**Product**
A camera-guided robotic lawn mower that needs no boundary wire.

**Who needs it**
Owners of small and medium gardens who want a tidy lawn without burying wire.

**Business**
- 60,000 a year
- Shelf price about €800; factory cost at most €270

**Mowing**
- Cuts at least 160 mm a pass
- Cutting height set by hand without tools, covering at least 35 to 50 mm
- On one side, the uncut strip inside the mower's own width is at most 100 mm
- Drives at 0.3 m/s or more
- Works on slopes up to 30%, driving forwards or in reverse
- Does not dig in on uneven ground
- Owner changes blades with a screwdriver

**Size and handling**
- At most 710 x 510 x 300 mm and 15.5 kg with its pack
- Carried by one hand: 140 N
- Survives a hand leaning on a rear corner (150 N), and its own full push against a post

**Power**
- Our 18 V, 2 Ah slide pack: 76 x 50 x 118 mm, 0.38 kg, three blade terminals 20 mm apart
- 0.9 h of mowing per charge at 38 W on average
- Our charging station: two contacts 192 mm apart, 144 mm above the ground, 21.3 V, 1.5 A

**Environment**
- Stands outdoors all season in sun and rain
- IPX5; hosed down by the owner

**Safety and extras**
- IEC 60335-2-107: an obvious manual stop; blades stop when the mower is lifted or tilted
- Respects magnetic strips laid round flower beds, on either side of its path
- Reads 125 kHz ground tags
- Audible theft alarm, and room for an optional tracker

**Open**
Layout, materials, processes and suppliers.

# The design

**What slope, hand and post ask for**

I budget 13.9 kg with the pack, or 136 N. A 30% slope pulls back with 136 × 0.287 = 39 N. Grass drag of a tenth of the weight adds 14 N. On wheels of 113 mm radius, that is 53 × 0.113 / 2 = 3.0 N m each. A stalled mower pushes harder: at 6 N m per wheel, the post sees 2 × 6 / 0.113 = 106 N. That force, the 140 N lift and the 150 N lean size the outside.

**Two large wheels lead, one caster follows**

Four driven wheels would climb best. But two more gearmotors add 1.4 kg, which makes 15.3 kg before their wheels and gear cases, so the 15.5 kg limit goes. Rear drive behind front casters would meet every root with a small wheel first. I put the 226 mm drive wheels in front and one 104 mm caster behind.

The centre of mass should lie about 53 mm behind the axle and 128 mm high, an estimate to be weighed. Nose down, the mower then tips at 53 / 128 = 41%. The price of this layout is a light tail.

**The disc sits off centre**

Three blades sweep a circle of 180 mm. On the centre line they would leave 230 - 90 = 140 mm uncut at the side, against 100 allowed. A centred 160 mm cut would need a body at most 360 mm wide. With the motors end to end, drives and tyres alone take 420 mm. So the spindle stands 58 mm to the right, which leaves 82 mm. It also stands 100 mm behind the axle, clear of the drive motors. The space on the left takes the upright pack.

A 70 W outer-rotor motor turns the disc directly at 2,800 rpm. The blades swing on shoulder screws, so they yield to a stone. Each weighs about 4 g and pulls outward with some 25 N.

**A cutter that rises with the ground**

A motorised height setting needs another motor and driver; the cost aim rules it out. Trailing links would need several pivots and a flexible seal. Instead the motor stands in a 78 mm cup that slides in a drum, with one rubber wiper round it. A hand knob turns a cam with lands at 30, 40, 50 and 60 mm. The cup only rests on the cam, so the ground can lift the deck to 70 mm.

The danger is jamming when a far corner is lifted, 128 mm from the spindle. The guides are 76 mm apart, and still 72 mm at the top of the travel. The cup jams only above a friction of 72 / (2 × 128) = 0.28, so the upper guide is greased. The lower one runs wet and without grease; whether the two average less is to be tested.

**Wheel drives**

A 42 mm brushless motor with a 46:1 planetary box gives 1.3 N m at 81 rpm, too little alone. A spur stage of 20 to 54 teeth brings 3.3 N m at 30 rpm, after losses. It also keeps wheel loads out of the bought gearbox.

At 6 N m the tooth force is 6 / 0.0405 = 148 N. On a 10 mm face at module 1.5, that is about 24 MPa in the large gear. Die-cast zinc endures about 48 MPa; root notch and flank wear are still to be worked out. Hobbing gives flanks without draft. The pinion is steel.

The stainless shaft runs in two 6001 bearings. With the whole weight on one wheel, it sees 136 × 47 = 6.4 N m at the outer bearing, or 38 MPa in 12 mm; even tripled by a notch, that is under half the 240 MPa that 303 endures. The bearing takes about 370 N, far below its static rating of some 2,400 N. A key drives the wheel's zinc hub, which the nut clamps on a shoulder, metal to metal. The case in PA6-GF30 is symmetrical, so one mould serves both sides.

**A dry body with a wet battery room**

Owners open the battery lid in the rain, so the pack gets its own drained room, and its terminals are potted. The main electronics sit between a PP-GF30 tub and an ASA upper housing. A 3.4 mm silicone gasket, squeezed by 0.8 mm, runs between them under twelve screws. Knob, selector and stop key pass through O-rings; a membrane lets the body breathe.

**Seeing and stopping**

A second camera would cost another sealed unit, so one has to see enough; whether it does, without a wire, is to be tested. It sits 214 mm up, in the underside of a raised nose, and looks forward and down, where rain does not fall on the glass.

The large stop key moves a magnet away from two Hall switches. One clears a latch that cuts power to all three motor bridges; the other tells the controller. When the tail is lifted, the caster drops 4 mm by its own weight and its magnet leaves a sensor. A spring there would raise the light tail on slopes. A motion sensor on the main board tells the controller how far the mower leans: a 30% slope is 17°, and past 20° the blades stop. Two pods ahead of the tyres sense magnetic strips.

**Outer pieces at 60,000 a year**

At this volume moulds pay, and nearly every large piece is injection moulded: ASA for most of the sunlit top, PP-GF30 for skirt, shoulders and wheels. The exception is the handle frame, die-cast in aluminium. It carries the mower by six screws, and the rear corners of the skirt hang on it through the shoulders. The caster wheel is two identical halves, welded.

Motors, pack, camera, ball bearings, shaft seals and screws are bought.

**Leads, assembly and service**

The main board lies above the drive motors, close to their leads. The cutter's lead has a slack loop for its 40 mm of travel. Pods and charging contacts plug into three sealed sockets in the tub's front wall, so the fascia comes off without opening the body.

The tub is filled first: drives, wiper, drum, cam, cup, pack holder, boards. The upper housing is plugged in while held 150 mm above it, then closed. Fascia, comb, handle, caster and skirt follow; then cutter parts, wheels, pack and lid. One screw frees each blade. Wings and nose are screwed from inside, which keeps their faces clean, but changing them means opening the body.

**Check against the brief**

- **Size and mass:** size met, 638 x 460 x 265 mm of 710 x 510 x 300; the budget of 13.9 kg is to be weighed.
- **Cut:** met, 180 mm wide (160 asked), 30 to 60 mm high (35 to 50), 82 mm left at the right side (at most 100). Blade change: met, one cross-head screw each.
- **Speed:** met, 30 / 60 × π × 0.226 = 0.35 m/s against 0.3.
- **30% slope:** forwards, each wheel has 3.3 N m, and 6 at the peak, against 3.0, but the grass drag in that is a guess; climbing, the tyres need a friction of about 0.55, and heading down, only some 5 N stays on the caster, so braking may trip the lift sensor; all three to be tested. In reverse: missed. Above roughly 24%, by estimate, the caster drops and the mower stops as if lifted. Before release, the drive axle and all that lies ahead of it must move forward, within the 72 mm of length still free, to leave the centre of mass at least 128 × (0.36 - 0.24) = 15 mm further behind the axle; aiming at 36% allows for the estimates. That costs a little grip when climbing, and reversing is still to be tried on the slope.
- **Uneven ground:** to be tested. At the 60 mm setting only 10 mm of float is left.
- **Run time:** 36 Wh / 38 W = 0.95 h on paper; to be tested, as is the average draw.
- **Pack and station:** met in position and size. Charging is to be tested: 21.3 V leave 0.3 V above the full pack for diode, switch and leads.
- **IPX5 and a season outdoors:** to be tested.
- **Carrying, leaning, full push:** to be tested.
- **Safety standard:** missed for a raised front, the rest to be tested. Before release, the front must get a lift sensor of its own; the drive wheels are borne rigidly, so how it feels the ground has to be worked out. Tilt alone is not enough: with the caster 353 mm behind the axle, the limit of 20° lets the front rise 353 × 0.342 = 121 mm over turning blades. How soon they stop, whether bumps on a slope trip the tilt sensor, and whether hollows trip the new lift sensor, is to be tested. A collision is told only by wheel currents; whether they tell it in time, above all where the tyres slip, is to be tested too. The model still lacks the front lift sensor, and still has the drive axle and all that lies ahead of it in the old place.
- **Strips, tags, alarm:** to be tested. The tracker has a bay in the skirt.
- **Cost:** not costed; it must be, against the €270, before release. The single camera, hand-set height, shared gear case and paired wheel halves serve it.
- **Volume:** the processes suit 60,000 a year; cavities and cycle times are still to be set.

design.py (build123d, millimetres) builds the pieces and their assembly, and ends with product, the parts list, where each made piece names the folder of its shop programs. Its other words: bodies: what moves as one, the first standing still; joins: how the copies of a body hold; joints: a tree, each at 0 in the pose drawn; stops: copies that meet at the end of a range; couples: gears, screws, belts and cables; followers: pushed along until they touch; rolls: how it runs on the floor; springs: their two ends; cables: drawn only; order: each copy with the way it comes from, and how far; show: about six seconds of the product at work; along: threaded on before the wire is fixed; yearly: how many are made in a year; spec: the ratings, loads, sizes and flows of such a product; drives: what moves each axis; tools: tool points with their payload. Part 1 of 5:

FILE: design.py
"""Camera-guided robotic lawn mower. X runs rearward from the drive axle, Y to the mower's right, Z up from the lawn."""
import math
from functools import cache

from build123d import *


def both(points):
    """Places on the right, and their twins on the left."""
    return [*points, *[(x, -y, *rest) for x, y, *rest in reversed(points)]]


def rect(x0, x1, y0, y1, r=0):
    """Corners of a rectangle, each with its radius."""
    return [(x0, y0, r), (x1, y0, r), (x1, y1, r), (x0, y1, r)]


def centred(x, y, length, width, r=0):
    return rect(x - length / 2, x + length / 2, y - width / 2, y + width / 2, r)


def ring_of(radius, count, start=0, centre=(0, 0)):
    """Places evenly spaced on a circle."""
    turns = [math.radians(start + 360 * k / count) for k in range(count)]
    return [(centre[0] + radius * math.cos(a), centre[1] + radius * math.sin(a)) for a in turns]


# Mouldings in general
SHELL, SKIN, WALL, THIN, RIB = 4, 3.5, 3, 2.5, 2.2  # tub and wheels; outer housings; other walls
DRAFT, RIB_DRAFT, CAST_DRAFT = 1, 0.6, 1.6
GAP = 0.3  # between covers
LAND = 2.2  # upright band at the rim of a strongly drafted wall, where the gate is cut
FAR = 500  # beyond every piece
SKIN_NET = 16  # meshes each way in a free-form skin
# Thread-forming screws by diameter: pilot hole, clearance hole, boss
PILOT = {2.9: 2.3, 3.5: 2.8, 4.2: 3.3}
CAST_PILOT = {3.5: 3.35, 4.2: 4}  # at the mouth of a cored hole in aluminium
CLEAR = {2.9: 3.2, 3.5: 3.9, 4.2: 4.6}
BOSS = {2.9: 6, 3.5: 7.2, 4.2: 8.6}
SMALL, MEDIUM, LARGE = 2.9, 3.5, 4.2
TURRET_D, WELL_D = 14, 9.4  # hollow post with a screw's head inside
BOSS_RING_D, BOSS_RING_SEAT, SEALED_BOSS_D = 4.5, 7.8, 9.6  # O-ring under a blind boss, where a screw passes the sealed wall: its bore, its recess, and the boss
KEY_W_SMALL, KEYWAY_SMALL = 2, 5  # DIN 6885 key on an 8 mm shaft, and the keyway's reach from the axis

# Axes
AXLE_Z, WHEEL_FACE_Y = 113, 226
SPINDLE = (100, 58)
KNOB_AT = (27, 60)
STEM_X, CASTER_TRAIL, CASTER_R = 316, 37, 52
BLADE_Z = 40  # second of the four heights
CUT_HEIGHTS, FLOAT_TOP = (30, 40, 50, 60), 70

# Sealed tub
RIM_Z, TUB_FRONT, TUB_SIDE = 172, -134, 110
FLOOR_FRONT_Z, FLOOR_Z, TAIL_Z = 86, 96, 156
TUB_PLAN = both([(TUB_FRONT, TUB_SIDE, 16), (54, TUB_SIDE, 8), (54, 143, 8), (158, 143, 16), (254, 44, 24), (320, 44, 14), (337, 26, 14)])
TUB_SIDE_VIEW = [(-160, 126), (-108, FLOOR_FRONT_Z, 20), (-24, FLOOR_FRONT_Z), (30, FLOOR_Z), (215, FLOOR_Z, 6), (217, TAIL_Z, 4), (FAR, TAIL_Z), (FAR, FAR), (-160, FAR)]
CHANNEL_W, CHANNEL_DEPTH, CHANNEL_LIP = 3.6, 5, 2  # gasket channel
GASKET_H, GASKET_SQUEEZE, TONGUE_W = 3.4, 0.8, 1.8
CORD, CORD_GAP, CORD_GROOVE = 1.5, 1.2, 2  # the small O-rings, the gap that squeezes them by a fifth, and their groove's width
HOUSING_SCREWS = both([(-145, 62, RIM_Z), (-110, 121, RIM_Z), (64, 154, 186), (146, 154, 182), (212, 103, 182), (296, 55, 186)])  # x, y, seat
EAR_W, EAR_WELL_D, EAR_REACH, EAR_FOOT_Z = 12.4, 8.8, 13, 156.5  # the ears of these screws, whose webs run into the wall under the gasket channel
BATTERY_WELL, WELL_Z = rect(60, 146, -134, -60, 8), 66
WELL_RIBS_Y = (-122, -72)
MOTOR_BULGE, MOTOR_BULGE_Y = [(-88, 94), (-87.5, 66.5, 22), (-58, 66.5, 5), (-56.6, 94)], 90  # side view and inner end of the swelling under each wheel motor, flush with its gear case
DRAIN_AT, DRAIN_D, DRAIN_BORE, DRAIN_SOCKET_Z = (88, -123), 9, 5.4, 84  # the battery bay drains through the side of the well
ALARM_PLAN, ALARM_Z, ALARM_SCREWS, SOUNDER_AT = rect(-55, 31, -106, -62, 5), 83, [(-48, -84), (24, -84)], (2, -84)
SOUNDER_D = 28
HATCH_PLAN, HATCH_Z, HATCH_SCREW = rect(-128, -64, -66, 66, 6), 70, (-76, 0)
DEFLECTOR_PLAN, DEFLECTOR_Z, DEFLECTOR_SCREWS = rect(-56, -13, -6, 104, 3), 78, [(-24, 8), (-24, 92)]
SKIRT_SCREWS = [(162, -124), (200, -36), (200, 60), (162, 124)]
MOUNT_SCREWS = both([(276, 28), (326, 21)])
COMB_REAR_SCREWS = both([(-97, 90)])
READER_SCREWS, READER_Z, READER_LEAD_AT = both([(-94, 26)]), 83, (-98, 10)  # tag reader
GROMMET_D, LEAD_D = 12, 3  # its hole passes the lead's plug
SOCKETS_Y, SOCKET_Z, SOCKET_D, SOCKET_NOSE, PLUG_L = {"left pod": -86, "charger": 0, "right pod": 86}, 128, 8, 9.5, 19  # sealed M8 sockets in the front wall
# Ribs, each from a point to a point, with the height of its tip
TUB_RIBS = [((-86, -108), (-86, 108), 106), ((-31, -108), (-31, 108), 106), ((12, -108), (12, 108), 113), ((46, -108), (46, 108), 113), ((180, -118), (180, 118), 116), ((-31, -48), (216, -48), 113), ((12, -6), (216, -6), 113),
            *[((-132, y), (-86, y), 118) for y in (-48, 48)], *[((-31, y), (12, y), 108) for y in (-28, 40)], *[((218, y), (300, y), 168) for y in (-16, 16)], ((258, -42), (258, 42), 168)]
CABLE_FORKS = {"pack": (36, -41, 142), "lift": (70, -25, 158), "cutter": (22, 97, 158)}  # x, y, floor of the slot
TUB_GUSSETS = [*[((x, s * 98), (x, s * 108)) for x in (-31, 12, 46) for s in (-1, 1)], *[((-132, y), (-125, y)) for y in (-48, 48)], *[((196, s * 84), (205, s * 93)) for s in (-1, 1)], ((100, 128), (100, 141))]
UPPER_RIBS = [((-112, -164), (-112, 164), 178), ((-83, -164), (-83, 164), 190), ((-45, -164), (-45, 164), 200), ((-16, -164), (-16, 164), 204), ((46, -164), (46, 30), 196), ((104, -56), (104, 8), 196), ((140, -56), (140, 8), 196),
              ((170, -160), (170, 164), 187), ((240, 61), (240, 148), 187), ((46, -20), (170, -20), 196), ((46, 8), (170, 8), 196), *[((-83, y), (0, y), 200) for y in (-100, -56, 100)], *[((-183, y), (-141, y), 166) for y in (-48, 48)],
              *[((x, s * 112), (x, s * 164), 176) for x in (-64, 2, 30) for s in (-1, 1)]]
SKIRT_RIBS_X = (174, 204, 246, 279, 312)

# Upper housing
CREASE_Z, SKIRT_EDGE_Z, LEDGE_Z, DECK_Z, REAR_DECK_Z, HUMP_Z = 144, 168, 216, 221, 203, 226
FRONT_X, BODY_DRAFT = -186, 1.5
BODY_FRONT = [(FRONT_X, 131, 8), (-102, 166, 45)]
BODY_PLAN = [(350, -41, 16), (326, -67, 16), (262.5, -67, 30), (166, -166, 12), *both(BODY_FRONT)[2:], *BODY_FRONT, (224.5, 166, 30), (350, 41, 16)]  # on the right it fills the handle frame
BONNET_FOOT, BONNET_TOP = (-200, 161), (-52, LEDGE_Z)
BONNET_SLOPE = (BONNET_TOP[1] - BONNET_FOOT[1]) / (BONNET_TOP[0] - BONNET_FOOT[0])
LEDGE_SIDE_VIEW = [(-200, 0), BONNET_FOOT, (*BONNET_TOP, 30), (67, LEDGE_Z, 6), (91, REAR_DECK_Z, 6), (FAR, REAR_DECK_Z), (FAR, 0)]
DECK_SIDE_VIEW = [(-200, 0), (-200, BONNET_FOOT[1] + 5), (BONNET_TOP[0], DECK_Z, 30), (FAR, DECK_Z), (FAR, 0)]
DECK_PLAN = [(-166, -124, 8), (-100, -154, 30), (2, -154, 6), (2, -46, 5), (170, -46, 6), (182, -58, 10), (322, -58, 16), (346, -34, 16), (346, 34, 16), (322, 58, 16), (120, 58, 6), (56, 154, 10), (-100, 154, 30), (-166, 124, 8)]
CORNER_PLAN, CORNER_TOP, CORNER_BEVEL = [(44, 40, 14), (320, 40, 14), (320, 67, 14), (223, 164, 30), (44, 164, 14)], (222, 0.02, 0.036), 10  # deck of the right rear corner; its height over the axle's middle, and its fall to the rear and to the right
HUMP_PLAN, HUMP_TOP, HUMP_LEAN = [(76, 24, 6), (149, 24, 8), (177, 48, 8), (177, 117, 6), (76, 117, 6)], (227, 0.015, 0.025), 40  # the low panel over the cutter's motor
ARCH_AT, ARCH_R = (-88, 125), 43  # round wheel arch
CONSOLE_CHEEK = [(184.5, REAR_DECK_Z - 8), (301.5, REAR_DECK_Z - 8), (266, DECK_Z - 2.5), (190, DECK_Z - 2.5)]
BEZEL_Y, BEZEL_W, BEZEL_H, BEZEL_X, BEZEL_DEPTH = 96, 88, 35, -189, 23
BADGE_W, BADGE_BACK = 84, (FRONT_X + 9, 0, 164)  # the recess, and the top of the wall behind it
WING_SCREWS = [(-98, 138, 214), (-30, 138, 231), (-70, 82, 218)]  # x, y, seat
NOSE_SCREWS = both([(-124, 24, 232), (-58, 27, 224)])
FASCIA_SCREWS, FASCIA_SEAT_Z = both([(-153, 34), (-132, 127)]), 160
HANDLE_SCREWS_X, HANDLE_SCREW_Z, HANDLE_SEAT_Y = (106, 118), 179, 174.8
HANDLE_REAR_SCREWS = both([(362, 16, 184.5)])
GATE_PAD, GATE_PAD_H = rect(367.4, 369.5, 12, 20), 3  # flat on a rear post, inside the handle frame, where the gate is cut
BAY_PLAN, BAY_TOP_Z, BAY_FOOT_Z = rect(63.5, 142.5, -131, -70, 4), 222, 196
BAY_SEAL_T, BAY_SEAL_SQUEEZE = 3, 1
FINGER_NOTCH = [(88, BAY_TOP_Z + 1), (92, REAR_DECK_Z + 4, 5), (124, REAR_DECK_Z + 4, 5), (128, BAY_TOP_Z + 1)]  # to grip the pack
HINGE_X, HINGE_Z, HINGE_Y, HINGE_D, HINGE_SEAT, PEDESTAL_W = 10, 222.5, -98, 3, 2.92, 24
KEEPER_AT, KEEPER_Z = (154.5, -92), 228
PANEL_PLAN, PANEL_T = rect(186, 288, -47, 47, 10), 1
DISPLAY_X, DISPLAY_L, DISPLAY_W = 217, 36, 60
SELECTOR_X, KEY_X, KEY_PITCH, KEY_Y, KEY_L, KEY_W = 263, 264, 17, 33, 13, 11
STOP_X, STOP_L, STOP_W, STOP_R, STOP_TOP_Z, STOP_TRAVEL, STOP_FLOOR_Z = 314, 46, 80, 19, 231, 3, 216
STOP_CORD_GAP = 1.32  # a sliding seal is squeezed by an eighth only
STOP_POST_Y, STOP_POST_D, STOP_GUIDE_Z, STOP_WASHER_T, STOP_DRAIN_W = 20, 9.8, 194, 2, 4  # long, greased and sealed guides of the key, and the gutter of its pocket
RAIN_AT, RAIN_PITCH, RAIN_Z, RAIN_BOSS_L = (182, -100), 10, 207, 9
CAMERA_LEAD_AT, CAMERA_LEAD_Z = (-94, 0), 216  # grommet on a turret under the nose
VENT_AT = (-30, 84)  # membrane under the right wing, so that warm air does not push the cutter's cup down
JOURNAL_D, JOURNAL_Z = 20, 209  # of the height knob
PANEL_BOARD_Z, PANEL_BOARD_SCREWS = 199.4, both([(192, 36), (243, 36), (285, 22)])
VISION_Z, VISION_AT, VISION_SIZE = 202, (-4, -8), (70, 60)
VISION_SCREWS = [(x, y) for x, y, _ in centred(*VISION_AT, VISION_SIZE[0] - 9, VISION_SIZE[1] - 9)]

# Nose and wings
NOSE_TIP, NOSE_BROW, NOSE_TAIL, NOSE_ROOT = (-234, 232), (-212, 265), (-32, 234), (-167, 186)
NOSE_COVER = both([(-205, 18, 4), (-196, 27, 4), (-160, 29.5, 60), (-132, 29.5, 6), (-122, 18, 6)])
COVER_RECESS = [(x, y + math.copysign(0.4, y) * (abs(y) > 29), r) for x, y, r in NOSE_COVER]  # wider along the sides, where the cover's gate is cut
NOSE_OPENING = rect(-196, -140, -22, 22, 5)  # under the cover, for the camera's plug and screws
NOSE_POCKET, NOSE_RAMP, NOSE_COVER_T = [(-126, -15, 4), (-78, -21, 4), (-78, 21, 4), (-126, 15, 4)], [(-122, -9), (-84, 0)], 1.2  # the finger pocket slopes down to the cover's latch
COVER_HOOK_W, COVER_HOOK_T, COVER_BARB, COVER_CATCH_Z = 14, 1.4, 0.8, -9
NOSE_DIMPLES, NOSE_DIMPLE_D = both([(-48, 22)]), 7
WINDOW_T, LENS_FROM_TIP, LENS_D, CAMERA_PITCH, CAMERA_STAND = 2.5, 32, 18, 24, 15
WING_PLAN = [(-191, 47, 8), (-184, 131, 10), (-99, 188, 24), (-10, 175, 10), (-7, 70, 14), (-32, 47, 14)]
WING_ROWS = {-198: (172, 173, 171, 163), -160: (190, 195, 195, 192), -125: (205, 212, 217, 221), -92: (217, 225, 232, 239), -48: (230, 238, 242, 246), 2: (241, 249, 252, 255)}  # x: heights at the WING_ACROSS
WING_ACROSS, WING_BEVEL = (40, 75, 130, 195), (6, 3)
WING_FLAT_Y = 186.4  # flat on the outer corner, where the gate is cut
WING_RIM, WING_APRON = 8, [(-158, 139), (-100, 178), (-18, 166)]
WING_APRON_EDGE = [(-170, 180), (-8, 246)]

# Fascia, comb and corner pods
FASCIA_Z, CHEEK_LEAN, CHIN = 104, 7, [(-184, 122), (-171, 104)]
CONTACT_PITCH, CONTACT_T, CONTACT_W, CONTACT_RISE, CONTACT_CROWN, CONTACT_BEND_R, CONTACT_HOLE = 36, 0.61, 14, 12, 16, 1.9, 3.4
SLEEVE_D, SLEEVE_L = 5, 5.5  # brass sleeves, so that the contacts' screws clamp metal only
COMB_OVALS, COMB_SCREW_PITCH, COMB_DRAINS = both([(-153, 60), (-153, 120)]), 14, both([(-163, 90)])
COMB_SCREWS = [(x + k * COMB_SCREW_PITCH / 2, y) for x, y in COMB_OVALS for k in (-1, 1)]
FIN_PITCH, FIN_COUNT, FIN_T, COMB_REAR = 30, 10, 4.5, -88
COMB_TOP = [(-171, FASCIA_Z), (-139, FASCIA_Z), (-115, FLOOR_FRONT_Z), (COMB_REAR, FLOOR_FRONT_Z)]
FIN_NOSE = [(-185, 121), (-188, 121, 1), (-200, 66, 6), (-165, 58, 10)]
POD_AT, POD_LEAN, POD_W, POD_H, POD_DEPTH, POD_SCREW_PITCH = (-139, 184, 78), 13, 86, 50, 18, 62
ARM_SCREWS, ARM_DEPTH = [(-101, 147), (-116, 147)], 13
ARM_PLAN = [(-94, 139.5, 3), (-94, 152.5, 5), (-134, 192, 4), (-146, 192, 1), (-146, 151, 1), (-124, 139.5, 3)]  # 6 clear of the tyre's lugs
ARCH_WEB, ARCH_WEB_END = (-130, 125.2), (-94.6, 128)  # wall that carries the arm: its front end, and x and height of its rear end
LINER_SUNK, LINER_LEAN, LINER_END = 4.6, 3, -93  # the wall that lines the wheel arch

# Handle frame, skirt and shoulders
HANDLE_FRONT, HANDLE_BOTTOM, HANDLE_INNER_EDGE, HANDLE_WALL = 92, 157, 185, 3.7
HANDLE_OUTSIDE = both([(60, 179.2), (232, 179.2, 40), (374, 42, 16)])
HANDLE_INSIDE = both([(40, 166.2), (225, 166.2, 30), (352, 43, 12)])
HANDLE_TOP = [(HANDLE_FRONT, 0, 199), (HANDLE_FRONT, 100, 199), (374, 0, 204)]
HANDLE_TOE = [(HANDLE_FRONT, 188), (111, HANDLE_BOTTOM)]  # the corner behind the tyre keeps 4.5 clear of its lugs
HANGERS, HANGER_D, HANGER_WELL_D, HANGER_FOOT_Z = both([(297, 102.5, HANDLE_INNER_EDGE)]), 11, 7.6, 140  # the dark posts by which the shoulders, and with them the skirt's rear, hang on the handle frame
HANDLE_EDGE = [(174, HANDLE_BOTTOM, 8), (206, 176, 12), (245, 176, 20), (380, 166)]
PLATE_Z, SKIRT_Z, PAN_Z = FLOOR_Z - SKIN, 52, 85
PAN_RAMP = [(280, PAN_Z), (380, 97)]  # between the fins, the floor rises toward the rear
PAN_PLAN = [(124, 169), (238, 169, 6), (238, 78), (263, 53), (400, 53), (400, 240), (124, 240)]  # the skirt's floor steps down round the cutter
ZIGZAG_FROM, ZIGZAG_TO, ZIGZAG_STEPS, ZIGZAG_SWING, ZIGZAG_W = (175, -79), (144, -33), 10, 1.3, 5  # slot that grips the lead of the option bay
SKIRT_SIDE = [(124, 226, 5), (273, 226, 24), (368, 126, 20), (349, 90, 5), (290, 90, 20)]
SKIRT_NOTCH = [*SKIRT_SIDE, (232, 58, 20), (222, 30, 20)]
SKIRT_PLAN = [*both(SKIRT_NOTCH), (124, -180, 6), (110, -165, 6), (67, -165, 6), (67, -137, 6), (149, -137, 6), (149, 140, 6), (124, 140, 5)]
SKIRT_FINS = [(188, 204, 309), (155, 235, 340), (121, 235, 365)]  # y, from x, to x
SHOULDER_PLAN = [*SKIRT_SIDE, (249.4, 67.6, 10), (168, 152, 10), (124, 152, 5)]
SHOULDER_SEAM = [(124, 226, 115), (278, 226, 98), (376, 128, 107)]
SHOULDER_ROWS = {116: (152, 152, 151, 149, 146, 138, 126), 165: (154, 153, 150, 144, 142, 134, 122), 210: (156, 151, 138, 132, 136, 130, 117), 255: (158, 148, 129, 126, 131, 125, 111),
                 300: (159, 150, 136, 132, 126, 114, 101), 340: (159, 150, 136, 123, 112, 100, 88), 384: (156, 140, 117, 104, 94, 84, 74)}  # x: heights at the SHOULDER_ACROSS; it is hollowed under the handle
SHOULDER_ACROSS, SHOULDER_TOP_Z = (60, 105, 135, 160, 182, 205, 230), 164
SHOULDER_SCREWS = [(134, 205, 116), (220, 209, 108), (258, 209, 104), (286, 172, 112), (324, 106, 130)]  # x, y, seat
OPTION_BAY, OPTION_Z = rect(150, 270, -201, -83, 9), 55
OPTION_SCREWS = [(x, y) for x, y, _ in rect(161, 259, -190, -94)]

# Battery lid and latch
LID_PLAN = [(4.5, -149, 5), (142, -149, 10), (166, -122, 10), (166, -72, 10), (148, -48, 8), (4.5, -48, 5)]
LID_TOP_Z, LID_BROW, LID_OPEN = 238, [(4, 227), (34, 238)], 95.5  # open, it leans on the wing, past its balance
LATCH_X, LATCH_L, LATCH_W, LATCH_TRAVEL = 138, 21, 34, 3.5

# Wheels
TYRE_R, LUG_H, TYRE_W, TYRE_T, TYRE_PROUD, FACE_R, LUGS, SPOKE_ANGLE = 105, 8, 50, 7.5, 2, 90, 18, 93
BIG_POCKET, POCKET_DEPTH, POCKET_LEAN = [(28, 0, 8), (35, -18, 7), (76, -22, 6), (81, 0, 40), (76, 22, 6), (35, 18, 7)], 14, 14
SMALL_POCKET, POCKET_FILLET = [(82.5, 17, 5), (62, 53.5, 5), (34, 18.5, 5)], 1.5
SPOKE_SLOT, SLOT_DEPTH = [(12, -13.5), (80, -11, 4), (80, 11, 4), (12, 13.5)], 8
HUB_RECESS_D, HUB_SEAT_Y, HUB_END_Y = 46, 206, 178
DRIVER_HEX, DRIVER_FLANGE_D, DRIVER_FLANGE_T, DRIVER_BORE, WHEEL_BOSS_D = 17, 24, 2, 10, 24  # metal hub in the wheel
WHEEL_KEY_W, WHEEL_KEY_L, WHEEL_KEY_Y, WHEEL_KEYSEAT, WHEEL_KEYWAY = 3, 20, 192, 1.8, 6.4  # DIN 6885
HOOK_R, HOOK_W, HOOK_T, HOOK_BARB = 78.6, 8, 1.8, 0.5
BACK_SCREWS = ring_of(66, 3, 60)

# Wheel drives, measured outward from the centre line
MODULE, GEAR_TEETH, PINION_TEETH, BACKLASH, FACE_W = 1.5, 54, 20, 0.12, 10
MOTOR_X = -MODULE * (GEAR_TEETH + PINION_TEETH) / 2
CASE_PLAN = [(-88, -47, 24), (47, -47, 36), (47, 47, 36), (-88, 47, 24)]  # its rear corners clear the blades at the top of the deck's float
CASE_SLOT = centred(21, 151, 12, 4)
DOWELS, DOWEL_D, DOWEL_L, DOWEL_IN_COVER = both([(-48, 36)]), 4, 10, 4  # pressed into the case, sliding in the cover
CASE_IN, CASE_OUT, COVER_RIM_Y, GEAR_Y, PIN_Y = 120, 158, 166, 134.5, 147.5
CASE_SCREWS, COVER_SCREWS = both([(-79.5, 20), (28, 11)]), both([(-77, 36), (32.5, 32.5)])
MOTOR_D, MOTOR_L, MOTOR_PCD, MOTOR_PILOT, MOTOR_SHAFT_D, MOTOR_SHAFT_L = 42, 102, 32, 25, 8, 24
SHAFT_D, SHAFT_MIDDLE_D, SEAL_LAND_D, NUT_THREAD, SHAFT_END_Y = 12, 15, 11.96, 8, 219
BEARING_OD, BEARING_W, INNER_BEARING_Y, OUTER_BEARING_Y, SEAL_OD, SEAL_W = 28, 8, 124.5, 152, 22, 7  # 6001-2RS
BEARING_FLOAT = 0.8  # room for the wave washer behind the inner bearing
PINION_HUB_D, PINION_HUB_L, PINION_W, PIN_D = 20, 8, 11, 4

# Cutter
DISC_R, DISH_R, DISH_FLAT_R, DISH_RISE, PIVOT_R, PIVOT_START, HUB_PCD = 71, 45, 20, 12.7, 62, 86, 23
BLADE_L, BLADE_W, BLADE_T, BLADE_TIP, BLADE_HOLE, BLADE_BEVEL = 35, 18, 0.91, 28, 6.2, 20
PAD_Z = BLADE_Z + 1.3
DISC_Z = PAD_Z + 1
HUB_Z, HUB_D, HUB_T, HUB_PILOT_D, HUB_PILOT_L, SPINDLE_D = DISC_Z + DISH_RISE + WALL, 32, 8, 12, 4.5, 8
SHIELD_Z = BLADE_Z + 15
SHIELD_PLAN = [(-10, 0, 12), (16, -41, 16), (166, -41, 6), (168, -8, 4), (206, -8, 24), (206, 108, 8), (176, 110, 4), (176, 158, 5), (52, 158, 5), (52, 106, 8), (-10, 106, 8)]
GUARD_PLAN = [(52, 143, 3), (74, 126, 8), (189, 126, 2), (189, 133.5, 2), (163, 134, 3), (163, 143, 3), (181, 143.5, 2), (181, 157.5, 2), (52, 157.5, 3)]
GUARD_RAILS = [((78, 129.5), (186, 129.5)), ((66, 153), (178, 153)), ((132, 129), (132, 153.5))]
GUARD_SCREWS, GUARD_SEAT_T = [(59, 151), (152, 145)], 2.4
CUP_D, CUP_FLOOR_Z, CUP_TOP_Z, FOLLOWER_Z, FOLLOWER_W = 78, BLADE_Z + 34, BLADE_Z + 128, BLADE_Z + 122, 4.4
CUTTER_MOTOR_D, CUTTER_MOTOR_PCD, CUTTER_SHAFT_D = 68, 46, 10
DRUM_TOP_Z, DRUM_FLANGE_Z, DRUM_PCD = 164, 111, 104  # its top, which is greased, guides the cup
DRUM_SLOT_W, DRUM_SLOT_Z = 7, 150  # for the follower of the cup
DRUM_SCREWS = ring_of(DRUM_PCD / 2, 3, 0, SPINDLE)
CAM_Z, CAM_R, CAM_TOP_Z, CAM_POST_D, CAM_HEX, CAM_STEP, CAM_LAND = 138, 25, 190, 10, 12, 90, 12
CAM_KEY_W, CAM_KEY_R = 2.4, 8.4  # lets the knob into the cam one way only
TICK_R, TICK_W, TICK_DEPTH = (35, 40), 1.4, 0.4
DIAL_D, DIAL_T, DIAL_RIM = 66, 3.5, (4, 1.2)  # the rim's width and height
GRIP_W, GRIP_L, GRIP_TOP_Z, GRIP_R, GRIP_RIBS, GRIP_ANGLE = 12, 54, 238, 44, 4, -45  # an arched bar with a ribbed crest

# Caster
MOUNT_PLAN, MOUNT_Z, TOWER_Z, STEM_DROP = both([(240, 44, 10), (300, 56, 20), (345, 30, 12)]), 142, 119, 4  # lifted, the caster drops by its own weight
MOUNT_DRAINS, MOUNT_DRAIN_D = both([(305, 38)]), 5  # let hose water out of the mount before it reaches the stem
BUSH_OD, BUSH_FLANGE, BUSH_L, STEM_D, COLLAR_D = 14, 20, 12, 12, 18
FORK_TOP_Z, FORK_HALF_W, FORK_WALL, FORK_BOSS_L, CASTER_W, CASTER_AXLE_D = 115, 52, 4, 15, 58, 8
CHEEK_T, CHEEK_BOSS_D, CHEEK_BOSS_Y, AXLE_SLEEVE_D = 11, 24, 55, 13

# Electrics
MAIN_AT, MAIN_SIZE, MAIN_Z, BOARD_T = (-64, 0), (116, 184), 140, 1.6
MAIN_SCREWS = [(x, y) for x in (-116, -12) for y in (-70, 0, 70)]
HALL_SIZE, HALL_HOLE_PITCH, HALL_PLUG_Y = (30, 16), 22, 4
LIFT_Z = TAIL_Z + 10
PACK_AT, PACK_SIZE, PACK_Z = (103, -103), (76, 50, 118), 108  # 20 V slide pack
HOLDER_SCREWS, HOLDER_FOOT_D, BLADE_PITCH = [(73, -78), (133, -78)], SEALED_BOSS_D, 20
# Where the leads plug into the boards
MAIN_PLUGS = {"pack": (-14, -46), "left wheel": (-14, -20), "right wheel": (-14, 20), "cutter": (-34, 82), "charger": (-114, -48), "left pod": (-98, -84), "right pod": (-98, 84),
              "reader": (-114, 22), "vision": (-114, 48), "panel": (-66, -84), "lift": (-42, -84), "sounder": (-27, -84)}
PANEL_PLUGS = {"main": (192, -14), "rain": (208, -36)}
VISION_PLUGS = {"main": (-32, -8), "camera": (-4, -31)}


# ---------------------------------------------------------------- sketches and features
def outline(points, inset=0):
    """Sketch of a polygon of (x, y, corner radius), moved inward by inset."""
    corners = [(Vector(p[0], p[1]), p[2] if len(p) > 2 else 0) for p in points]
    if sum(a.cross(b).Z for (a, _), (b, _) in zip(corners, corners[1:] + corners[:1])) < 0:
        corners.reverse()
    bends = []
    for k, (p, r) in enumerate(corners):
        come, go = (p - corners[k - 1][0]).normalized(), (corners[(k + 1) % len(corners)][0] - p).normalized()
        left = (Vector(-come.Y, come.X) + Vector(-go.Y, go.X)).normalized()
        half = math.atan2(come.cross(go).Z, come.dot(go)) / 2
        side = math.copysign(1, half)
        p, r = p + left * (inset / math.cos(half)), r and max(r - side * inset, 0.4)
        reach = r * math.tan(abs(half))
        bends.append((p - come * reach, p + left * (side * r * (1 / math.cos(half) - 1)), p + go * reach))
    edges = []
    for (start, middle, end), (following, _, _) in zip(bends, bends[1:] + bends[:1]):
        if (end - start).length > 1e-6:
            edges.append(Edge.make_three_point_arc(start, middle, end))
        if (following - end).length > 1e-6:
            edges.append(Edge.make_line(end, following))
    return Face(Wire(edges))


def taper(height, draft=DRAFT):
    return abs(height) * math.tan(math.radians(draft))


def prism(points, z0, z1, draft=DRAFT, inset=0, on=Plane.XY):
    """A drafted extrusion: the outline stands at z0 and narrows toward z1."""
    with BuildPart() as body:
        if draft:
            loft([on.offset(z0) * outline(points, inset), on.offset(z1) * outline(points, inset + taper(z1 - z0, draft))], ruled=True)
        else:
            extrude(on.offset(z0) * outline(points, inset), amount=abs(z1 - z0), dir=on.z_dir * math.copysign(1, z1 - z0))
    return body.part


def bevelled(points, z0, z1, draft, bevel, inset=0, on=Plane.XY):
    """A drafted extrusion whose far edge is chamfered."""
    knee = z1 - math.copysign(bevel, z1 - z0)
    steps = [(z0, 0), (knee, taper(knee - z0, draft)), (z1, taper(knee - z0, draft) + bevel)]
    with BuildPart() as body:
        loft([on.offset(z) * outline(points, inset + more) for z, more in steps], ruled=True)
    return body.part


def crowned(rows, stations, lower=0):
    """All that lies under a smooth skin through rows {x: heights at the stations along Y}."""
    crowns = [Edge.make_spline([(x, y, z - lower) for y, z in zip(stations, heights)], parameters=list(stations)) for x, heights in rows.items()]
    ribs = [Edge.make_spline([crown.position_at(k / SKIN_NET) for crown in crowns], parameters=list(rows)) for k in range(SKIN_NET + 1)]
    skin = Face.make_surface_from_array_of_points([[r @ (k / SKIN_NET) for k in range(SKIN_NET + 1)] for r in ribs], 0.005, min_deg=3, max_deg=3)
    with BuildPart() as body:
        extrude(skin, amount=FAR / 2, dir=(0, 0, -1))
    return body.part


def across(points, inset=0, y0=-FAR, y1=FAR):
    """A side view, drawn straight across."""
    return prism(points, -y0, -y1, 0, inset, Plane.XZ)


def post(at, d, z0, z1, draft=0, on=Plane.XY):
    """A round post or hole: d across at z0, narrowing toward z1."""
    base = Plane(on.from_local_coords((at[0], at[1], z0)), on.x_dir, on.z_dir * math.copysign(1, z1 - z0))
    if draft:
        return Solid.make_cone(d / 2, d / 2 - taper(z1 - z0, draft), abs(z1 - z0), base)
    return Solid.make_cylinder(d / 2, abs(z1 - z0), base)


def bosses(places, screw, tip, root, on=Plane.XY):
    return [post(p, BOSS[screw], tip, root, -RIB_DRAFT, on) for p in places]


def pilots(places, screw, mouth, end, on=Plane.XY):
    return [post(p, PILOT[screw], mouth, end, RIB_DRAFT, on) for p in places]


def cored_bosses(places, screw, root, sealed=False):
    """Bosses on (x, y, seat) whose holes run on to the wall."""
    return [post(p, SEALED_BOSS_D if sealed else BOSS[screw], p[2], root, -RIB_DRAFT) - post(p, PILOT[screw], p[2], root, RIB_DRAFT) for p in places]


def clearances(places, screw, z0, z1, on=Plane.XY):
    return [post(p, CLEAR[screw], z0, z1, 0, on) for p in places]


def ring_seats(places):
    """Recesses for the O-rings under blind bosses, at (x, y, seat)."""
    return [post(p, BOSS_RING_SEAT, p[2] - CORD_GAP, p[2]) for p in places]


def keyway(width, reach, z0, z1):
    """A keyway, or the key in it, on +X of a bore along Z."""
    return prism(rect(0, reach, -width / 2, width / 2), z0, z1, 0)


def rib(a, b, thick, root, tip, draft=RIB_DRAFT):
    """A straight drafted rib from a to b."""
    a, b = Vector(*a), Vector(*b)
    side = Vector(a.Y - b.Y, b.X - a.X).normalized() * (thick / 2)
    return prism([(p.X, p.Y) for p in (a - side, b - side, b + side, a + side)], root, tip, draft)


def turned(profile):
    """A body of revolution about Z from (radius, z, corner radius)."""
    with BuildPart() as body:
        revolve(Plane.XZ * outline(profile), Axis.Z)
    return body.part


def facet(a, b, c, toward=(0, 0, 1)):
    """The plane through three points, facing that way."""
    normal = (Vector(b) - Vector(a)).cross(Vector(c) - Vector(a))
    return Plane(a, z_dir=normal if normal.dot(Vector(toward)) > 0 else -normal)


def slope(a, b, toward=(0, 0, 1)):
    """The plane through two points of a side view."""
    return facet((a[0], 0, a[1]), (b[0], 0, b[1]), (a[0], 1, a[1]), toward)


def falling(z, rearward, rightward):
    """A sketch plane at z over the origin that falls toward +X and +Y."""
    return Plane((0, 0, z), (1, 0, -rearward), (rearward, rightward, 1))


def join(*solids):
    add(list(solids))


def cut(*solids):
    add(list(solids), mode=Mode.SUBTRACT)


def keep(solid):
    add(solid, mode=Mode.INTERSECT)


def trim(*planes, wall=0):
    """Takes off what lies in front of each plane, and a wall's thickness more."""
    for plane in planes:
        split(bisect_by=plane.offset(-wall), keep=Keep.BOTTOM)


def level(z, up=1):
    return Plane((0, 0, z), z_dir=(0, 0, up))


def edges_on(body, plane):
    return [e for e in body.edges() if all(abs(plane.to_local_coords(e @ t).Z) < 1e-3 for t in (0, 0.5, 1))]


def around(solid, count, start=0):
    return [solid.rotate(Axis.Z, start + 360 * k / count) for k in range(count)]


def mirrored(piece):
    """The left-hand twin of a right-hand piece."""
    with BuildPart() as twin:
        mirror(piece, Plane.XZ)
    return twin.part


# Sketch planes: Z outward from the centre line at the axle's height, or forward
LEFT, RIGHT = Plane((0, 0, AXLE_Z), (1, 0, 0), (0, -1, 0)), Plane((0, 0, AXLE_Z), (1, 0, 0), (0, 1, 0))
SIDES = (LEFT, RIGHT)
AHEAD = Plane((0, 0, 0), (0, -1, 0), (-1, 0, 0))


def sideways(x, z, d, y0, y1):
    """A pin or hole along Y."""
    return post((x, z), d, -y0, -y1, 0, Plane.XZ)


# ---------------------------------------------------------------- sealed body
def tub_form(wall):
    with BuildPart() as form:
        join(prism(TUB_PLAN, RIM_Z, FLOOR_FRONT_Z - 5, inset=wall))
        keep(across(TUB_SIDE_VIEW, wall))
        join(prism(BATTERY_WELL, FLOOR_Z + 6, WELL_Z + wall, inset=wall))
        fillet(edges_on(form, level(WELL_Z + wall)), 5 - wall)
        bulge = prism(TUB_PLAN, RIM_Z, SKIRT_Z, inset=wall) & across([*MOTOR_BULGE, (MOTOR_BULGE[-1][0], RIM_Z), (MOTOR_BULGE[0][0], RIM_Z)], wall)
        join(*[prism(rect(-100, -40, s * MOTOR_BULGE_Y, s * CASE_OUT), FLOOR_Z, SKIRT_Z, inset=wall) & bulge for s in (-1, 1)])
    return form.part


def rim_band(outer, inner, z0, z1):
    """A drafted band that follows the tub's rim, between two distances outside its wall at z0."""
    with BuildPart() as band:
        join(prism(TUB_PLAN, z0, z1, RIB_DRAFT, -outer))
        cut(prism(TUB_PLAN, z0, z1, -RIB_DRAFT, -inner))
    return band.part


FLANGE_Z, DRUM_SEAT_D, HOLDER_FOOT_Z = RIM_Z - CHANNEL_DEPTH - WALL, CUP_D + 13.6, WELL_Z + 22
HOLDER_FEET = [(*p, HOLDER_FOOT_Z) for p in HOLDER_SCREWS]
LIFT_SCREWS = [(STEM_X - HALL_HOLE_PITCH / 2, 0), (STEM_X + HALL_HOLE_PITCH / 2, 0)]
FLOOR_RAMP = slope(*TUB_SIDE_VIEW[2:4], (0, 0, -1))
SOUNDER_LEAD = Plane(Axis((*SOUNDER_AT, 0), (0, 0, 1)).intersect(FLOOR_RAMP), (0, 1, 0), FLOOR_RAMP.z_dir)


def cable_fork(x, y, floor):
    """A rib with a slot, in which leads are tied down."""
    return rib((x, y - 8), (x, y + 11), 3.2, FLOOR_FRONT_Z + SHELL, floor + 11) - prism(centred(x, y, 8, 6), floor, RIM_Z, -DRAFT)


def ear(x, y, seat):
    """The ear of a housing screw. Two webs, one on each side of the screw's head, carry the gasket's force down into the wall."""
    at, rim = Vector(x, y), outline(TUB_PLAN).outer_wire()
    tip, under = EAR_W / 2, RIM_Z - WALL
    plan = lambda r: [(-r, -r, r), (EAR_REACH, -r), (EAR_REACH, r), (-r, r, r)]  # X runs toward the wall
    with BuildPart() as lug:
        join(prism(plan(tip), RIM_Z, EAR_FOOT_Z))
        trim(slope((-tip, under - 1), (EAR_REACH, EAR_FOOT_Z), (0, 0, -1)))
        cut(prism(plan(EAR_WELL_D / 2), under, EAR_FOOT_Z, -RIB_DRAFT))
        if seat > RIM_Z:
            join(post((0, 0), EAR_W, RIM_Z, seat, DRAFT))
            cut(post((0, 0), EAR_WELL_D, under, seat - WALL, RIB_DRAFT))
    return Plane(at, rim.closest_points(at)[0] - at, (0, 0, 1)) * lug.part


@cache
def tub_shell():
    """The tub as its two mould halves form it."""
    inside, front_inside = FLOOR_Z + SHELL, FLOOR_FRONT_Z + SHELL
    with BuildPart() as room:
        join(tub_form(SHELL))
        cut(*[rib(a, b, RIB + 0.2, max(tip - 32, FLOOR_FRONT_Z), tip) for a, b, tip in TUB_RIBS], *[rib(a, b, WALL, FLOOR_FRONT_Z, RIM_Z - 8) for a, b in TUB_GUSSETS])
        cut(*[cable_fork(*place) for place in CABLE_FORKS.values()], post(DRAIN_AT, DRAIN_D + 5.6, DRAIN_SOCKET_Z, WELL_Z, -DRAFT))
        cut(post(SPINDLE, DRUM_SEAT_D + 2 * RIB + 0.6, FLOOR_Z, DRUM_FLANGE_Z - 1, RIB_DRAFT) - post(SPINDLE, DRUM_SEAT_D, FLOOR_Z, DRUM_FLANGE_Z, -RIB_DRAFT),
            *[Pos(*SPINDLE) * rib((DRUM_SEAT_D / 2 + 1, 0), (reach, 0), RIB + 0.2, FLOOR_Z, DRUM_FLANGE_Z - 1).rotate(Axis.Z, a) for a, reach in ((30, 92), (60, 96), (90, 83), (270, 64), (300, 74), (330, 92))],
            *[Pos(*SPINDLE) * r for r in around(rib((DRUM_SEAT_D / 2 + 1, 0), (DRUM_PCD / 2, 0), 6, FLOOR_Z, DRUM_FLANGE_Z - 1), 3)])
        cut(*bosses(SKIRT_SCREWS, LARGE, FLOOR_Z + 14, FLOOR_Z), *bosses(MOUNT_SCREWS, LARGE, TAIL_Z + 14, TAIL_Z), *bosses(DRUM_SCREWS, MEDIUM, DRUM_FLANGE_Z, FLOOR_Z),
            *bosses(COMB_REAR_SCREWS, LARGE, FLOOR_FRONT_Z + 13, FLOOR_FRONT_Z), *bosses([*ALARM_SCREWS, *DEFLECTOR_SCREWS, *READER_SCREWS, HATCH_SCREW], SMALL, front_inside + 2.3, FLOOR_FRONT_Z),
            *[post(p, HOLDER_FOOT_D, HOLDER_FOOT_Z, WELL_Z, -RIB_DRAFT) for p in HOLDER_SCREWS], *bosses(LIFT_SCREWS, SMALL, LIFT_Z, TAIL_Z),
            *[post(p, 7, MAIN_Z, FLOOR_FRONT_Z, -1.5) for p in MAIN_SCREWS],
            post(KNOB_AT, CAM_POST_D + 6, CAM_Z, FLOOR_FRONT_Z, -DRAFT), post(KNOB_AT, CAM_POST_D - 0.3, CAM_Z - 1, CAM_Z + 18, RIB_DRAFT))
    with BuildPart() as under:
        join(prism(ALARM_PLAN, FLOOR_Z + 2, ALARM_Z))
        cut(prism(ALARM_PLAN, ALARM_Z, FLOOR_Z + 2, RIB_DRAFT, THIN))
    with BuildPart() as tub:
        join(tub_form(0), prism(TUB_PLAN, RIM_Z, FLANGE_Z, inset=-CHANNEL_W - CHANNEL_LIP))
        join(*[ear(*p) for p in HOUSING_SCREWS])
        join(under.part, *bosses(ALARM_SCREWS, SMALL, ALARM_Z, FLOOR_Z), *bosses(READER_SCREWS, SMALL, READER_Z, front_inside), *bosses(DEFLECTOR_SCREWS, SMALL, DEFLECTOR_Z + THIN, front_inside), *bosses([HATCH_SCREW], SMALL, HATCH_Z + THIN + 2, front_inside),
             post(SPINDLE, CUP_D + 8, FLOOR_Z + 1, SHIELD_Z + WALL + FLOAT_TOP - BLADE_Z, DRAFT),  # guide collar, and the deck's upper stop
             *[rib((BATTERY_WELL[0][0] - 3, y), (BATTERY_WELL[0][0] + 2.5, y), THIN, FLOOR_Z + 1, WELL_Z + 6) for y in WELL_RIBS_Y],
             rib((HATCH_PLAN[1][0] - THIN - 1.6, -58), (HATCH_PLAN[1][0] - THIN - 1.6, 58), 2, FLOOR_FRONT_Z + 1, FLOOR_FRONT_Z - 4))  # keeps the hatch square
        cut(room.part, rim_band(CHANNEL_W, 0, RIM_Z, RIM_Z - CHANNEL_DEPTH))
        cut(post(SPINDLE, CUP_D + 0.6, FLOOR_Z - 10, inside + 1, -RIB_DRAFT), *[post(p, CLEAR[LARGE], p[2] - WALL, p[2]) for p in HOUSING_SCREWS],
            *pilots(SKIRT_SCREWS, LARGE, FLOOR_Z, FLOOR_Z + 11.5), *pilots(MOUNT_SCREWS, LARGE, TAIL_Z, TAIL_Z + 11.5), *pilots(COMB_REAR_SCREWS, LARGE, FLOOR_FRONT_Z - 1, FLOOR_FRONT_Z + 11),
            *pilots(ALARM_SCREWS, SMALL, ALARM_Z, front_inside + 1), *pilots(READER_SCREWS, SMALL, READER_Z, front_inside), *pilots(DEFLECTOR_SCREWS, SMALL, DEFLECTOR_Z, front_inside), *pilots([HATCH_SCREW], SMALL, HATCH_Z + 4, front_inside),
            *pilots(DRUM_SCREWS, MEDIUM, DRUM_FLANGE_Z, inside), *pilots(HOLDER_SCREWS, MEDIUM, HOLDER_FOOT_Z, WELL_Z + WALL), *ring_seats(HOLDER_FEET), *pilots(LIFT_SCREWS, SMALL, LIFT_Z, TAIL_Z + THIN),
            *pilots(MAIN_SCREWS, SMALL, MAIN_Z, MAIN_Z - 10), *[post(p, 3.6, MAIN_Z - 13, FLOOR_FRONT_Z - 2, -1.2) for p in MAIN_SCREWS],
            post(KNOB_AT, CAM_POST_D, CAM_Z - WALL, FLOOR_FRONT_Z, -DRAFT), post(KNOB_AT, 4.6, CAM_Z - WALL - 1, CAM_Z + 15, RIB_DRAFT),
            post(DRAIN_AT, DRAIN_D + 0.2, WELL_Z + SHELL + 0.5, DRAIN_SOCKET_Z, -RIB_DRAFT), post(DRAIN_AT, DRAIN_D + 2 * CORD_GAP, DRAIN_SOCKET_Z - CORD_GROOVE, DRAIN_SOCKET_Z),
            *[post(p, GROMMET_D, FLOOR_FRONT_Z - 1, inside, -RIB_DRAFT) for p in (SOUNDER_AT, READER_LEAD_AT)])  # leads of sounder and tag reader
    return tub.part

def drive_seat(side):
    """Rim, collar and bosses that carry a gear case. Below, the rim carries the tub's floor and the motor's swelling on to the case."""
    root, floor = TUB_SIDE - 2.5, [(CASE_PLAN[1][0], FLOOR_Z, 2), *TUB_SIDE_VIEW[3:1:-1], (MOTOR_BULGE[-1][0] - 0.4, FLOOR_FRONT_Z), *MOTOR_BULGE[2:0:-1]]
    plan = [(x, (z - AXLE_Z) * side.y_dir.Z, *r) for x, z, *r in [*[(x, AXLE_Z + z, r) for x, z, r in CASE_PLAN[:1:-1]], *floor]]
    with BuildPart() as seat:
        join(prism(plan, CASE_IN, root, -DRAFT, 0.6, side))
        cut(prism(plan, CASE_IN, root, DRAFT, 0.6 + THIN, side))
        join(post((MOTOR_X, 0), MOTOR_D + 10.4, CASE_IN, root, -2 * DRAFT, side), *bosses(CASE_SCREWS, LARGE, CASE_IN, root, side),
             *[side.location * rib(a, (x, z), 4, root, CASE_IN) for x, z in CASE_SCREWS if x < 0 for a in ((x - 6.5, z), ((3 * x + MOTOR_X) / 4, 3 * z / 4))])
    return seat.part


def drive_holes(side):
    return [post((MOTOR_X, 0), MOTOR_D + 1, TUB_SIDE - 7, CASE_IN, -RIB_DRAFT, side), post((MOTOR_X, 0), MOTOR_D + 7.4, CASE_IN - 2, CASE_IN, 0, side), *pilots(CASE_SCREWS, LARGE, CASE_IN, TUB_SIDE - 1, side)]


def socket_holes():
    return [post((-y, SOCKET_Z), SOCKET_D + 0.3, -TUB_FRONT - 6, FAR, 0, AHEAD) for y in SOCKETS_Y.values()]


def drain_hole():
    return sideways(DRAIN_AT[0], WELL_Z + 6.9, 4.5, -FAR, DRAIN_AT[1])


def make_tub():
    with BuildPart() as tub:
        join(tub_shell(), *[drive_seat(side) for side in SIDES])
        cut(*drive_holes(LEFT), *drive_holes(RIGHT), *socket_holes(), drain_hole())
    return tub.part


def make_gasket():
    floor = RIM_Z - CHANNEL_DEPTH
    with BuildPart() as gasket:
        join(rim_band(CHANNEL_W - GAP, GAP, floor, floor + GASKET_H))
    return gasket.part


def upper_form(wall):
    with BuildPart() as deck:
        join(prism(DECK_PLAN, SKIRT_EDGE_Z - 8, DECK_Z + 5, BODY_DRAFT, wall - taper(DECK_Z - SKIRT_EDGE_Z + 8, BODY_DRAFT)))
        keep(across(DECK_SIDE_VIEW, wall))
        if not wall:
            fillet([e for e in deck.edges() if e.bounding_box().min.Z > SKIRT_EDGE_Z and abs((e % 0.5).Z) < 0.5 and not (abs((e % 0.5).Y) > 0.999 and e.length > 250 and (e @ 0.5).X > -150)], 2.5)
    with BuildPart() as form:
        join(prism(BODY_PLAN, CREASE_Z, DECK_Z, BODY_DRAFT, wall))
        keep(across(LEDGE_SIDE_VIEW, wall))
        join(deck.part, bevelled(CORNER_PLAN, -24, -wall, 5, CORNER_BEVEL - wall / 2, wall, falling(*CORNER_TOP)))
        join(prism(HUMP_PLAN, -wall, -10 - wall, -HUMP_LEAN, taper(wall, 45 - HUMP_LEAN / 2), falling(*HUMP_TOP)))
        join(across(CONSOLE_CHEEK, wall, -62, 62) & prism(DECK_PLAN, REAR_DECK_Z - 9, DECK_Z, 4, wall - 2.8))
    return form.part


def arch(wall=0, foot=None):
    """The room in the wheel arch, right across. With foot, it runs straight down from its widest place, leaning so far forward."""
    (x, z), r = ARCH_AT, ARCH_R + wall
    return across([(x - r, z - r, r) if foot is None else (x - r - foot, z - r), (x - r, z + r, r), (FAR, z + r), (FAR, z - r)])


def bezel_plan(y=0):
    return centred(y, CREASE_Z, BEZEL_W, BEZEL_H, BEZEL_H / 2)


def bezel_openings():
    return [prism(bezel_plan(y), -BEZEL_X - BEZEL_DEPTH, -BEZEL_X + 1, 0, -GAP, AHEAD) for y in (-BEZEL_Y, BEZEL_Y)]


PANEL_Z, PANEL_TOP = DECK_Z - PANEL_T, PANEL_BOARD_Z + BOARD_T
STOP_PLAN = centred(STOP_X, 0, STOP_L, STOP_W, STOP_R)
STOP_POSTS = both([(STOP_X, STOP_POST_Y)])
KEYS = [(KEY_X + k * KEY_PITCH / 2, y) for k in (-1, 1) for y in (-KEY_Y, KEY_Y)]
ELECTRODES = [(RAIN_AT[0], RAIN_AT[1] + k * RAIN_PITCH / 2) for k in (-1, 1)]
TURRETS = [*both(WING_SCREWS), *NOSE_SCREWS]
SEALED_TURRETS = [*both(WING_SCREWS[2:]), *NOSE_SCREWS]  # those inside the gasket
TONGUE_Z = RIM_Z - CHANNEL_DEPTH + GASKET_H - GASKET_SQUEEZE
KNOB_TAB_R, KNOB_TAB_W = 19, 10
SELECTOR_STEM_D, SELECTOR_FOOT_Z = 9.7, 216


def knob_stops():
    """Two pegs under the deck, braced by a web, which the tab of the knob's shaft meets at the lowest and the highest cut."""
    beside = math.degrees(math.asin((KNOB_TAB_W / 2 + 2) / KNOB_TAB_R))
    ends = (CAM_STEP * (CUT_HEIGHTS[0] - BLADE_Z) / 10 - beside, CAM_STEP * (CUT_HEIGHTS[-1] - BLADE_Z) / 10 + beside)
    pegs = [ring_of(KNOB_TAB_R, 1, a, KNOB_AT)[0] for a in ends]
    return [*[post(p, 3.9, JOURNAL_Z - 4, DECK_Z, -RIB_DRAFT) for p in pegs], rib(*pegs, 2.8, DECK_Z, JOURNAL_Z - 4)]


@cache
def upper_shell():
    """The upper housing as its two mould halves form it."""
    ceiling, top = DECK_Z - SKIN, HUMP_Z + 5
    with BuildPart() as tongue:
        join(prism(TUB_PLAN, TONGUE_Z, top, -0.5, -(CHANNEL_W + TONGUE_W) / 2))
        cut(prism(TUB_PLAN, TONGUE_Z, top, 0.5, -(CHANNEL_W - TONGUE_W) / 2))
    with BuildPart() as room:
        join(upper_form(SKIN))
        cut(*[rib(a, b, RIB + 0.2, HUMP_Z if b[0] > HUMP_PLAN[0][0] else roof(*b) + 6, tip) for a, b, tip in UPPER_RIBS], prism(BAY_PLAN, BAY_FOOT_Z, BAY_TOP_Z, -DRAFT, -THIN - 0.2))
        join(prism(centred(*RAIN_AT, 16, 26, 7), REAR_DECK_Z - 4, RAIN_Z - WALL, 15, 1.6), prism(BAY_PLAN, BAY_TOP_Z, BAY_FOOT_Z - 1, -DRAFT), *[post(p, WELL_D, p[2] - WALL, SKIRT_EDGE_Z, -DRAFT) for p in [*TURRETS, *HANDLE_REAR_SCREWS]])
        cut(tongue.part, prism(STOP_PLAN, STOP_FLOOR_Z - WALL, DECK_Z, -DRAFT, -THIN - 0.5), post(KNOB_AT, JOURNAL_D + 9, JOURNAL_Z, DECK_Z, -DRAFT), *knob_stops())
        cut(*[post(p, STOP_POST_D + 4.4, STOP_GUIDE_Z, STOP_FLOOR_Z, -DRAFT) for p in STOP_POSTS], post((SELECTOR_X, 0), SELECTOR_STEM_D + 6.4, SELECTOR_FOOT_Z, DECK_Z, -DRAFT),
            prism(centred(STOP_X + STOP_L / 2 + 4, 0, 8, STOP_DRAIN_W + 2 * THIN), STOP_FLOOR_Z - THIN, DECK_Z, -DRAFT))
        join(post(CAMERA_LEAD_AT, GROMMET_D + 3.4, CAMERA_LEAD_Z - SHELL, BAY_FOOT_Z - 6, -DRAFT))
        cut(*[post(p, BOSS[LARGE], p[2], top, -RIB_DRAFT) for p in HOUSING_SCREWS], *bosses(FASCIA_SCREWS, LARGE, FASCIA_SEAT_Z, top), *bosses(PANEL_BOARD_SCREWS, SMALL, PANEL_TOP, top),
            *bosses(VISION_SCREWS, SMALL, VISION_Z, top), *bosses(ELECTRODES, MEDIUM, RAIN_Z - RAIN_BOSS_L, top))
    with BuildPart() as pedestal:
        join(prism(centred(HINGE_X, HINGE_Y, 8.4, PEDESTAL_W, 0), LEDGE_Z - 1, HINGE_Z + 4))
        fillet(edges_on(pedestal, level(HINGE_Z + 4)), 3)
        cut(prism(centred(HINGE_X, HINGE_Y, 12, PEDESTAL_W - 8), HINGE_Z + 5, LEDGE_Z - 2))
    with BuildPart() as upper:
        join(upper_form(0))
        cut(arch())
        join(prism(BAY_PLAN, BAY_TOP_Z, REAR_DECK_Z - 1, -DRAFT, -THIN), pedestal.part, *bosses([KEEPER_AT], MEDIUM, KEEPER_Z, REAR_DECK_Z - 1),
             prism(centred(*RAIN_AT, 16, 26, 7), REAR_DECK_Z - 1, RAIN_Z, 15), *[post(p, TURRET_D, p[2], SKIRT_EDGE_Z + 12, -DRAFT) for p in TURRETS],
             *[rib((x - 15, y + s * 4), (x - 3, y + s * 4), 2.8, SKIRT_EDGE_Z, seat - 0.5) for x, y, seat in HANDLE_REAR_SCREWS for s in (-1, 1)], *[post(p, TURRET_D, p[2], SKIRT_EDGE_Z, -DRAFT) for p in HANDLE_REAR_SCREWS],
             prism(GATE_PAD, SKIRT_EDGE_Z, SKIRT_EDGE_Z + GATE_PAD_H, 0),
             post(CAMERA_LEAD_AT, GROMMET_D + 9, CAMERA_LEAD_Z, CAMERA_LEAD_Z - 16, -DRAFT))
        cut(room.part, *bezel_openings(), across(FINGER_NOTCH, 0, BAY_PLAN[0][1] - 4, BAY_PLAN[2][1] + 4))
        cut(prism(rect(FRONT_X - 5, FRONT_X + 9, -BADGE_W / 2, BADGE_W / 2), CREASE_Z - 1, 162, 8),
            prism(PANEL_PLAN, DECK_Z - PANEL_T, DECK_Z + 1, -DRAFT, -0.2), prism(STOP_PLAN, STOP_FLOOR_Z, DECK_Z + 1, -DRAFT, -0.5),
            prism(centred(STOP_X + STOP_L / 2 + 5, 0, 14, STOP_DRAIN_W), STOP_FLOOR_Z, DECK_Z + 1, -DRAFT))
        cut(prism(centred(DISPLAY_X, 0, DISPLAY_L, DISPLAY_W, 2), ceiling - 1, DECK_Z, -DRAFT), post(VENT_AT, 3, ceiling - 1, DECK_Z, -DRAFT),
            post((SELECTOR_X, 0), SELECTOR_STEM_D + 0.4, SELECTOR_FOOT_Z, DECK_Z, -RIB_DRAFT), post((SELECTOR_X, 0), SELECTOR_STEM_D + 2 * CORD_GAP, PANEL_Z - CORD_GROOVE, DECK_Z),
            *[prism(centred(*p, KEY_L, KEY_W, 3), ceiling - 1, DECK_Z, -DRAFT, -GAP) for p in KEYS],
            *[post(p, STOP_POST_D + 0.3, STOP_FLOOR_Z, STOP_GUIDE_Z, RIB_DRAFT) for p in STOP_POSTS], *[post(p, STOP_POST_D + 2 * STOP_CORD_GAP, STOP_FLOOR_Z - CORD_GROOVE, STOP_FLOOR_Z) for p in STOP_POSTS],
            post(KNOB_AT, JOURNAL_D + 0.3, JOURNAL_Z, DECK_Z, -RIB_DRAFT), post(KNOB_AT, JOURNAL_D + 3.4, DECK_Z - 2.4, DECK_Z),
            post(CAMERA_LEAD_AT, GROMMET_D, CAMERA_LEAD_Z - SHELL, CAMERA_LEAD_Z, -RIB_DRAFT), *[post(p, CLEAR[LARGE], p[2] - WALL, p[2]) for p in [*TURRETS, *HANDLE_REAR_SCREWS]],
            *[post(p, PILOT[LARGE], p[2], max(roof(*p[:2]) - WALL, p[2] + 11), RIB_DRAFT) for p in HOUSING_SCREWS], *[post(p, PILOT[LARGE], FASCIA_SEAT_Z, roof(*p) - WALL, RIB_DRAFT) for p in FASCIA_SCREWS],
            *pilots(PANEL_BOARD_SCREWS, SMALL, PANEL_TOP, ceiling), *pilots(VISION_SCREWS, SMALL, VISION_Z, ceiling), *pilots([KEEPER_AT], MEDIUM, KEEPER_Z, REAR_DECK_Z), *clearances(ELECTRODES, SMALL, RAIN_Z - RAIN_BOSS_L, RAIN_Z))
        cut(*ring_seats(SEALED_TURRETS), *[Pos(*KNOB_AT) * tick for tick in around(rib((TICK_R[0], 0), (TICK_R[1], 0), TICK_W, DECK_Z - TICK_DEPTH, DECK_Z + 1, -10), len(CUT_HEIGHTS), GRIP_ANGLE)])
    return upper.part


def roof(x, y):
    """Height of the bonnet, the console, or the ledge and the corner beside them."""
    if x < 0:
        return min(BONNET_TOP[1] + BONNET_SLOPE * (x - BONNET_TOP[0]), LEDGE_Z) + DECK_Z - LEDGE_Z - 1.2
    if x < LEDGE_SIDE_VIEW[3][0]:
        return LEDGE_Z
    if y > DECK_PLAN[9][1]:
        return CORNER_TOP[0] - CORNER_TOP[1] * x - CORNER_TOP[2] * y - 2
    return DECK_Z - 1 if abs(y) < DECK_PLAN[9][1] else REAR_DECK_Z


def handle_bosses(side):
    return [post((x, (HANDLE_SCREW_Z - AXLE_Z) * side.y_dir.Z), BOSS[LARGE], HANDLE_SEAT_Y, 163.5, -DRAFT, side) for x in HANDLE_SCREWS_X]


def handle_holes(sign, d, start=158):
    return [sideways(x, HANDLE_SCREW_Z, d, sign * start, sign * FAR) for x in HANDLE_SCREWS_X]


def hinge_hole(d):
    return sideways(HINGE_X, HINGE_Z, d, -FAR, LID_PLAN[-1][1] + 1)


def make_upper_housing():
    with BuildPart() as upper:
        join(upper_shell(), *handle_bosses(LEFT), *handle_bosses(RIGHT))
        cut(*handle_holes(1, PILOT[LARGE]), *handle_holes(-1, PILOT[LARGE]), hinge_hole(HINGE_SEAT))
    return upper.part


# ---------------------------------------------------------------- nose and wings
NOSE_TOP, NOSE_UNDER = slope(NOSE_BROW, NOSE_TAIL), slope(NOSE_TIP, NOSE_ROOT, (0, 0, -1))
NOSE_FACETS = [NOSE_TOP, slope(NOSE_TIP, NOSE_BROW), slope(NOSE_TAIL, (NOSE_TAIL[0] + 6, DECK_Z)),
               *[facet((-167, s * 41, 186), (-38, s * 41, 233), (-196, s * 34, 262)) for s in (-1, 1)],
               *[facet((-234, s * 23, 232), (-212, s * 22, 265), (-219, s * 36, 226)) for s in (-1, 1)]]
WINDOW = Plane((NOSE_TIP[0], 0, NOSE_TIP[1]), Vector(NOSE_ROOT[0] - NOSE_TIP[0], 0, NOSE_ROOT[1] - NOSE_TIP[1]), -NOSE_UNDER.z_dir)  # Z points into the nose
ON_NOSE = Plane((0, 0, NOSE_BROW[1] + (NOSE_TAIL[1] - NOSE_BROW[1]) * NOSE_BROW[0] / (NOSE_BROW[0] - NOSE_TAIL[0])), Vector(NOSE_TAIL[0] - NOSE_BROW[0], 0, NOSE_TAIL[1] - NOSE_BROW[1]), NOSE_TOP.z_dir)


def nose_form(wall):
    with BuildPart() as form:
        join(prism(rect(-300, 0, -80, 80), SKIRT_EDGE_Z, 300, 0))
        trim(*NOSE_FACETS, wall=wall)
        fillet([e for e in form.edges() if e.bounding_box().max.Z > DECK_Z], 4 - wall)
    return form.part
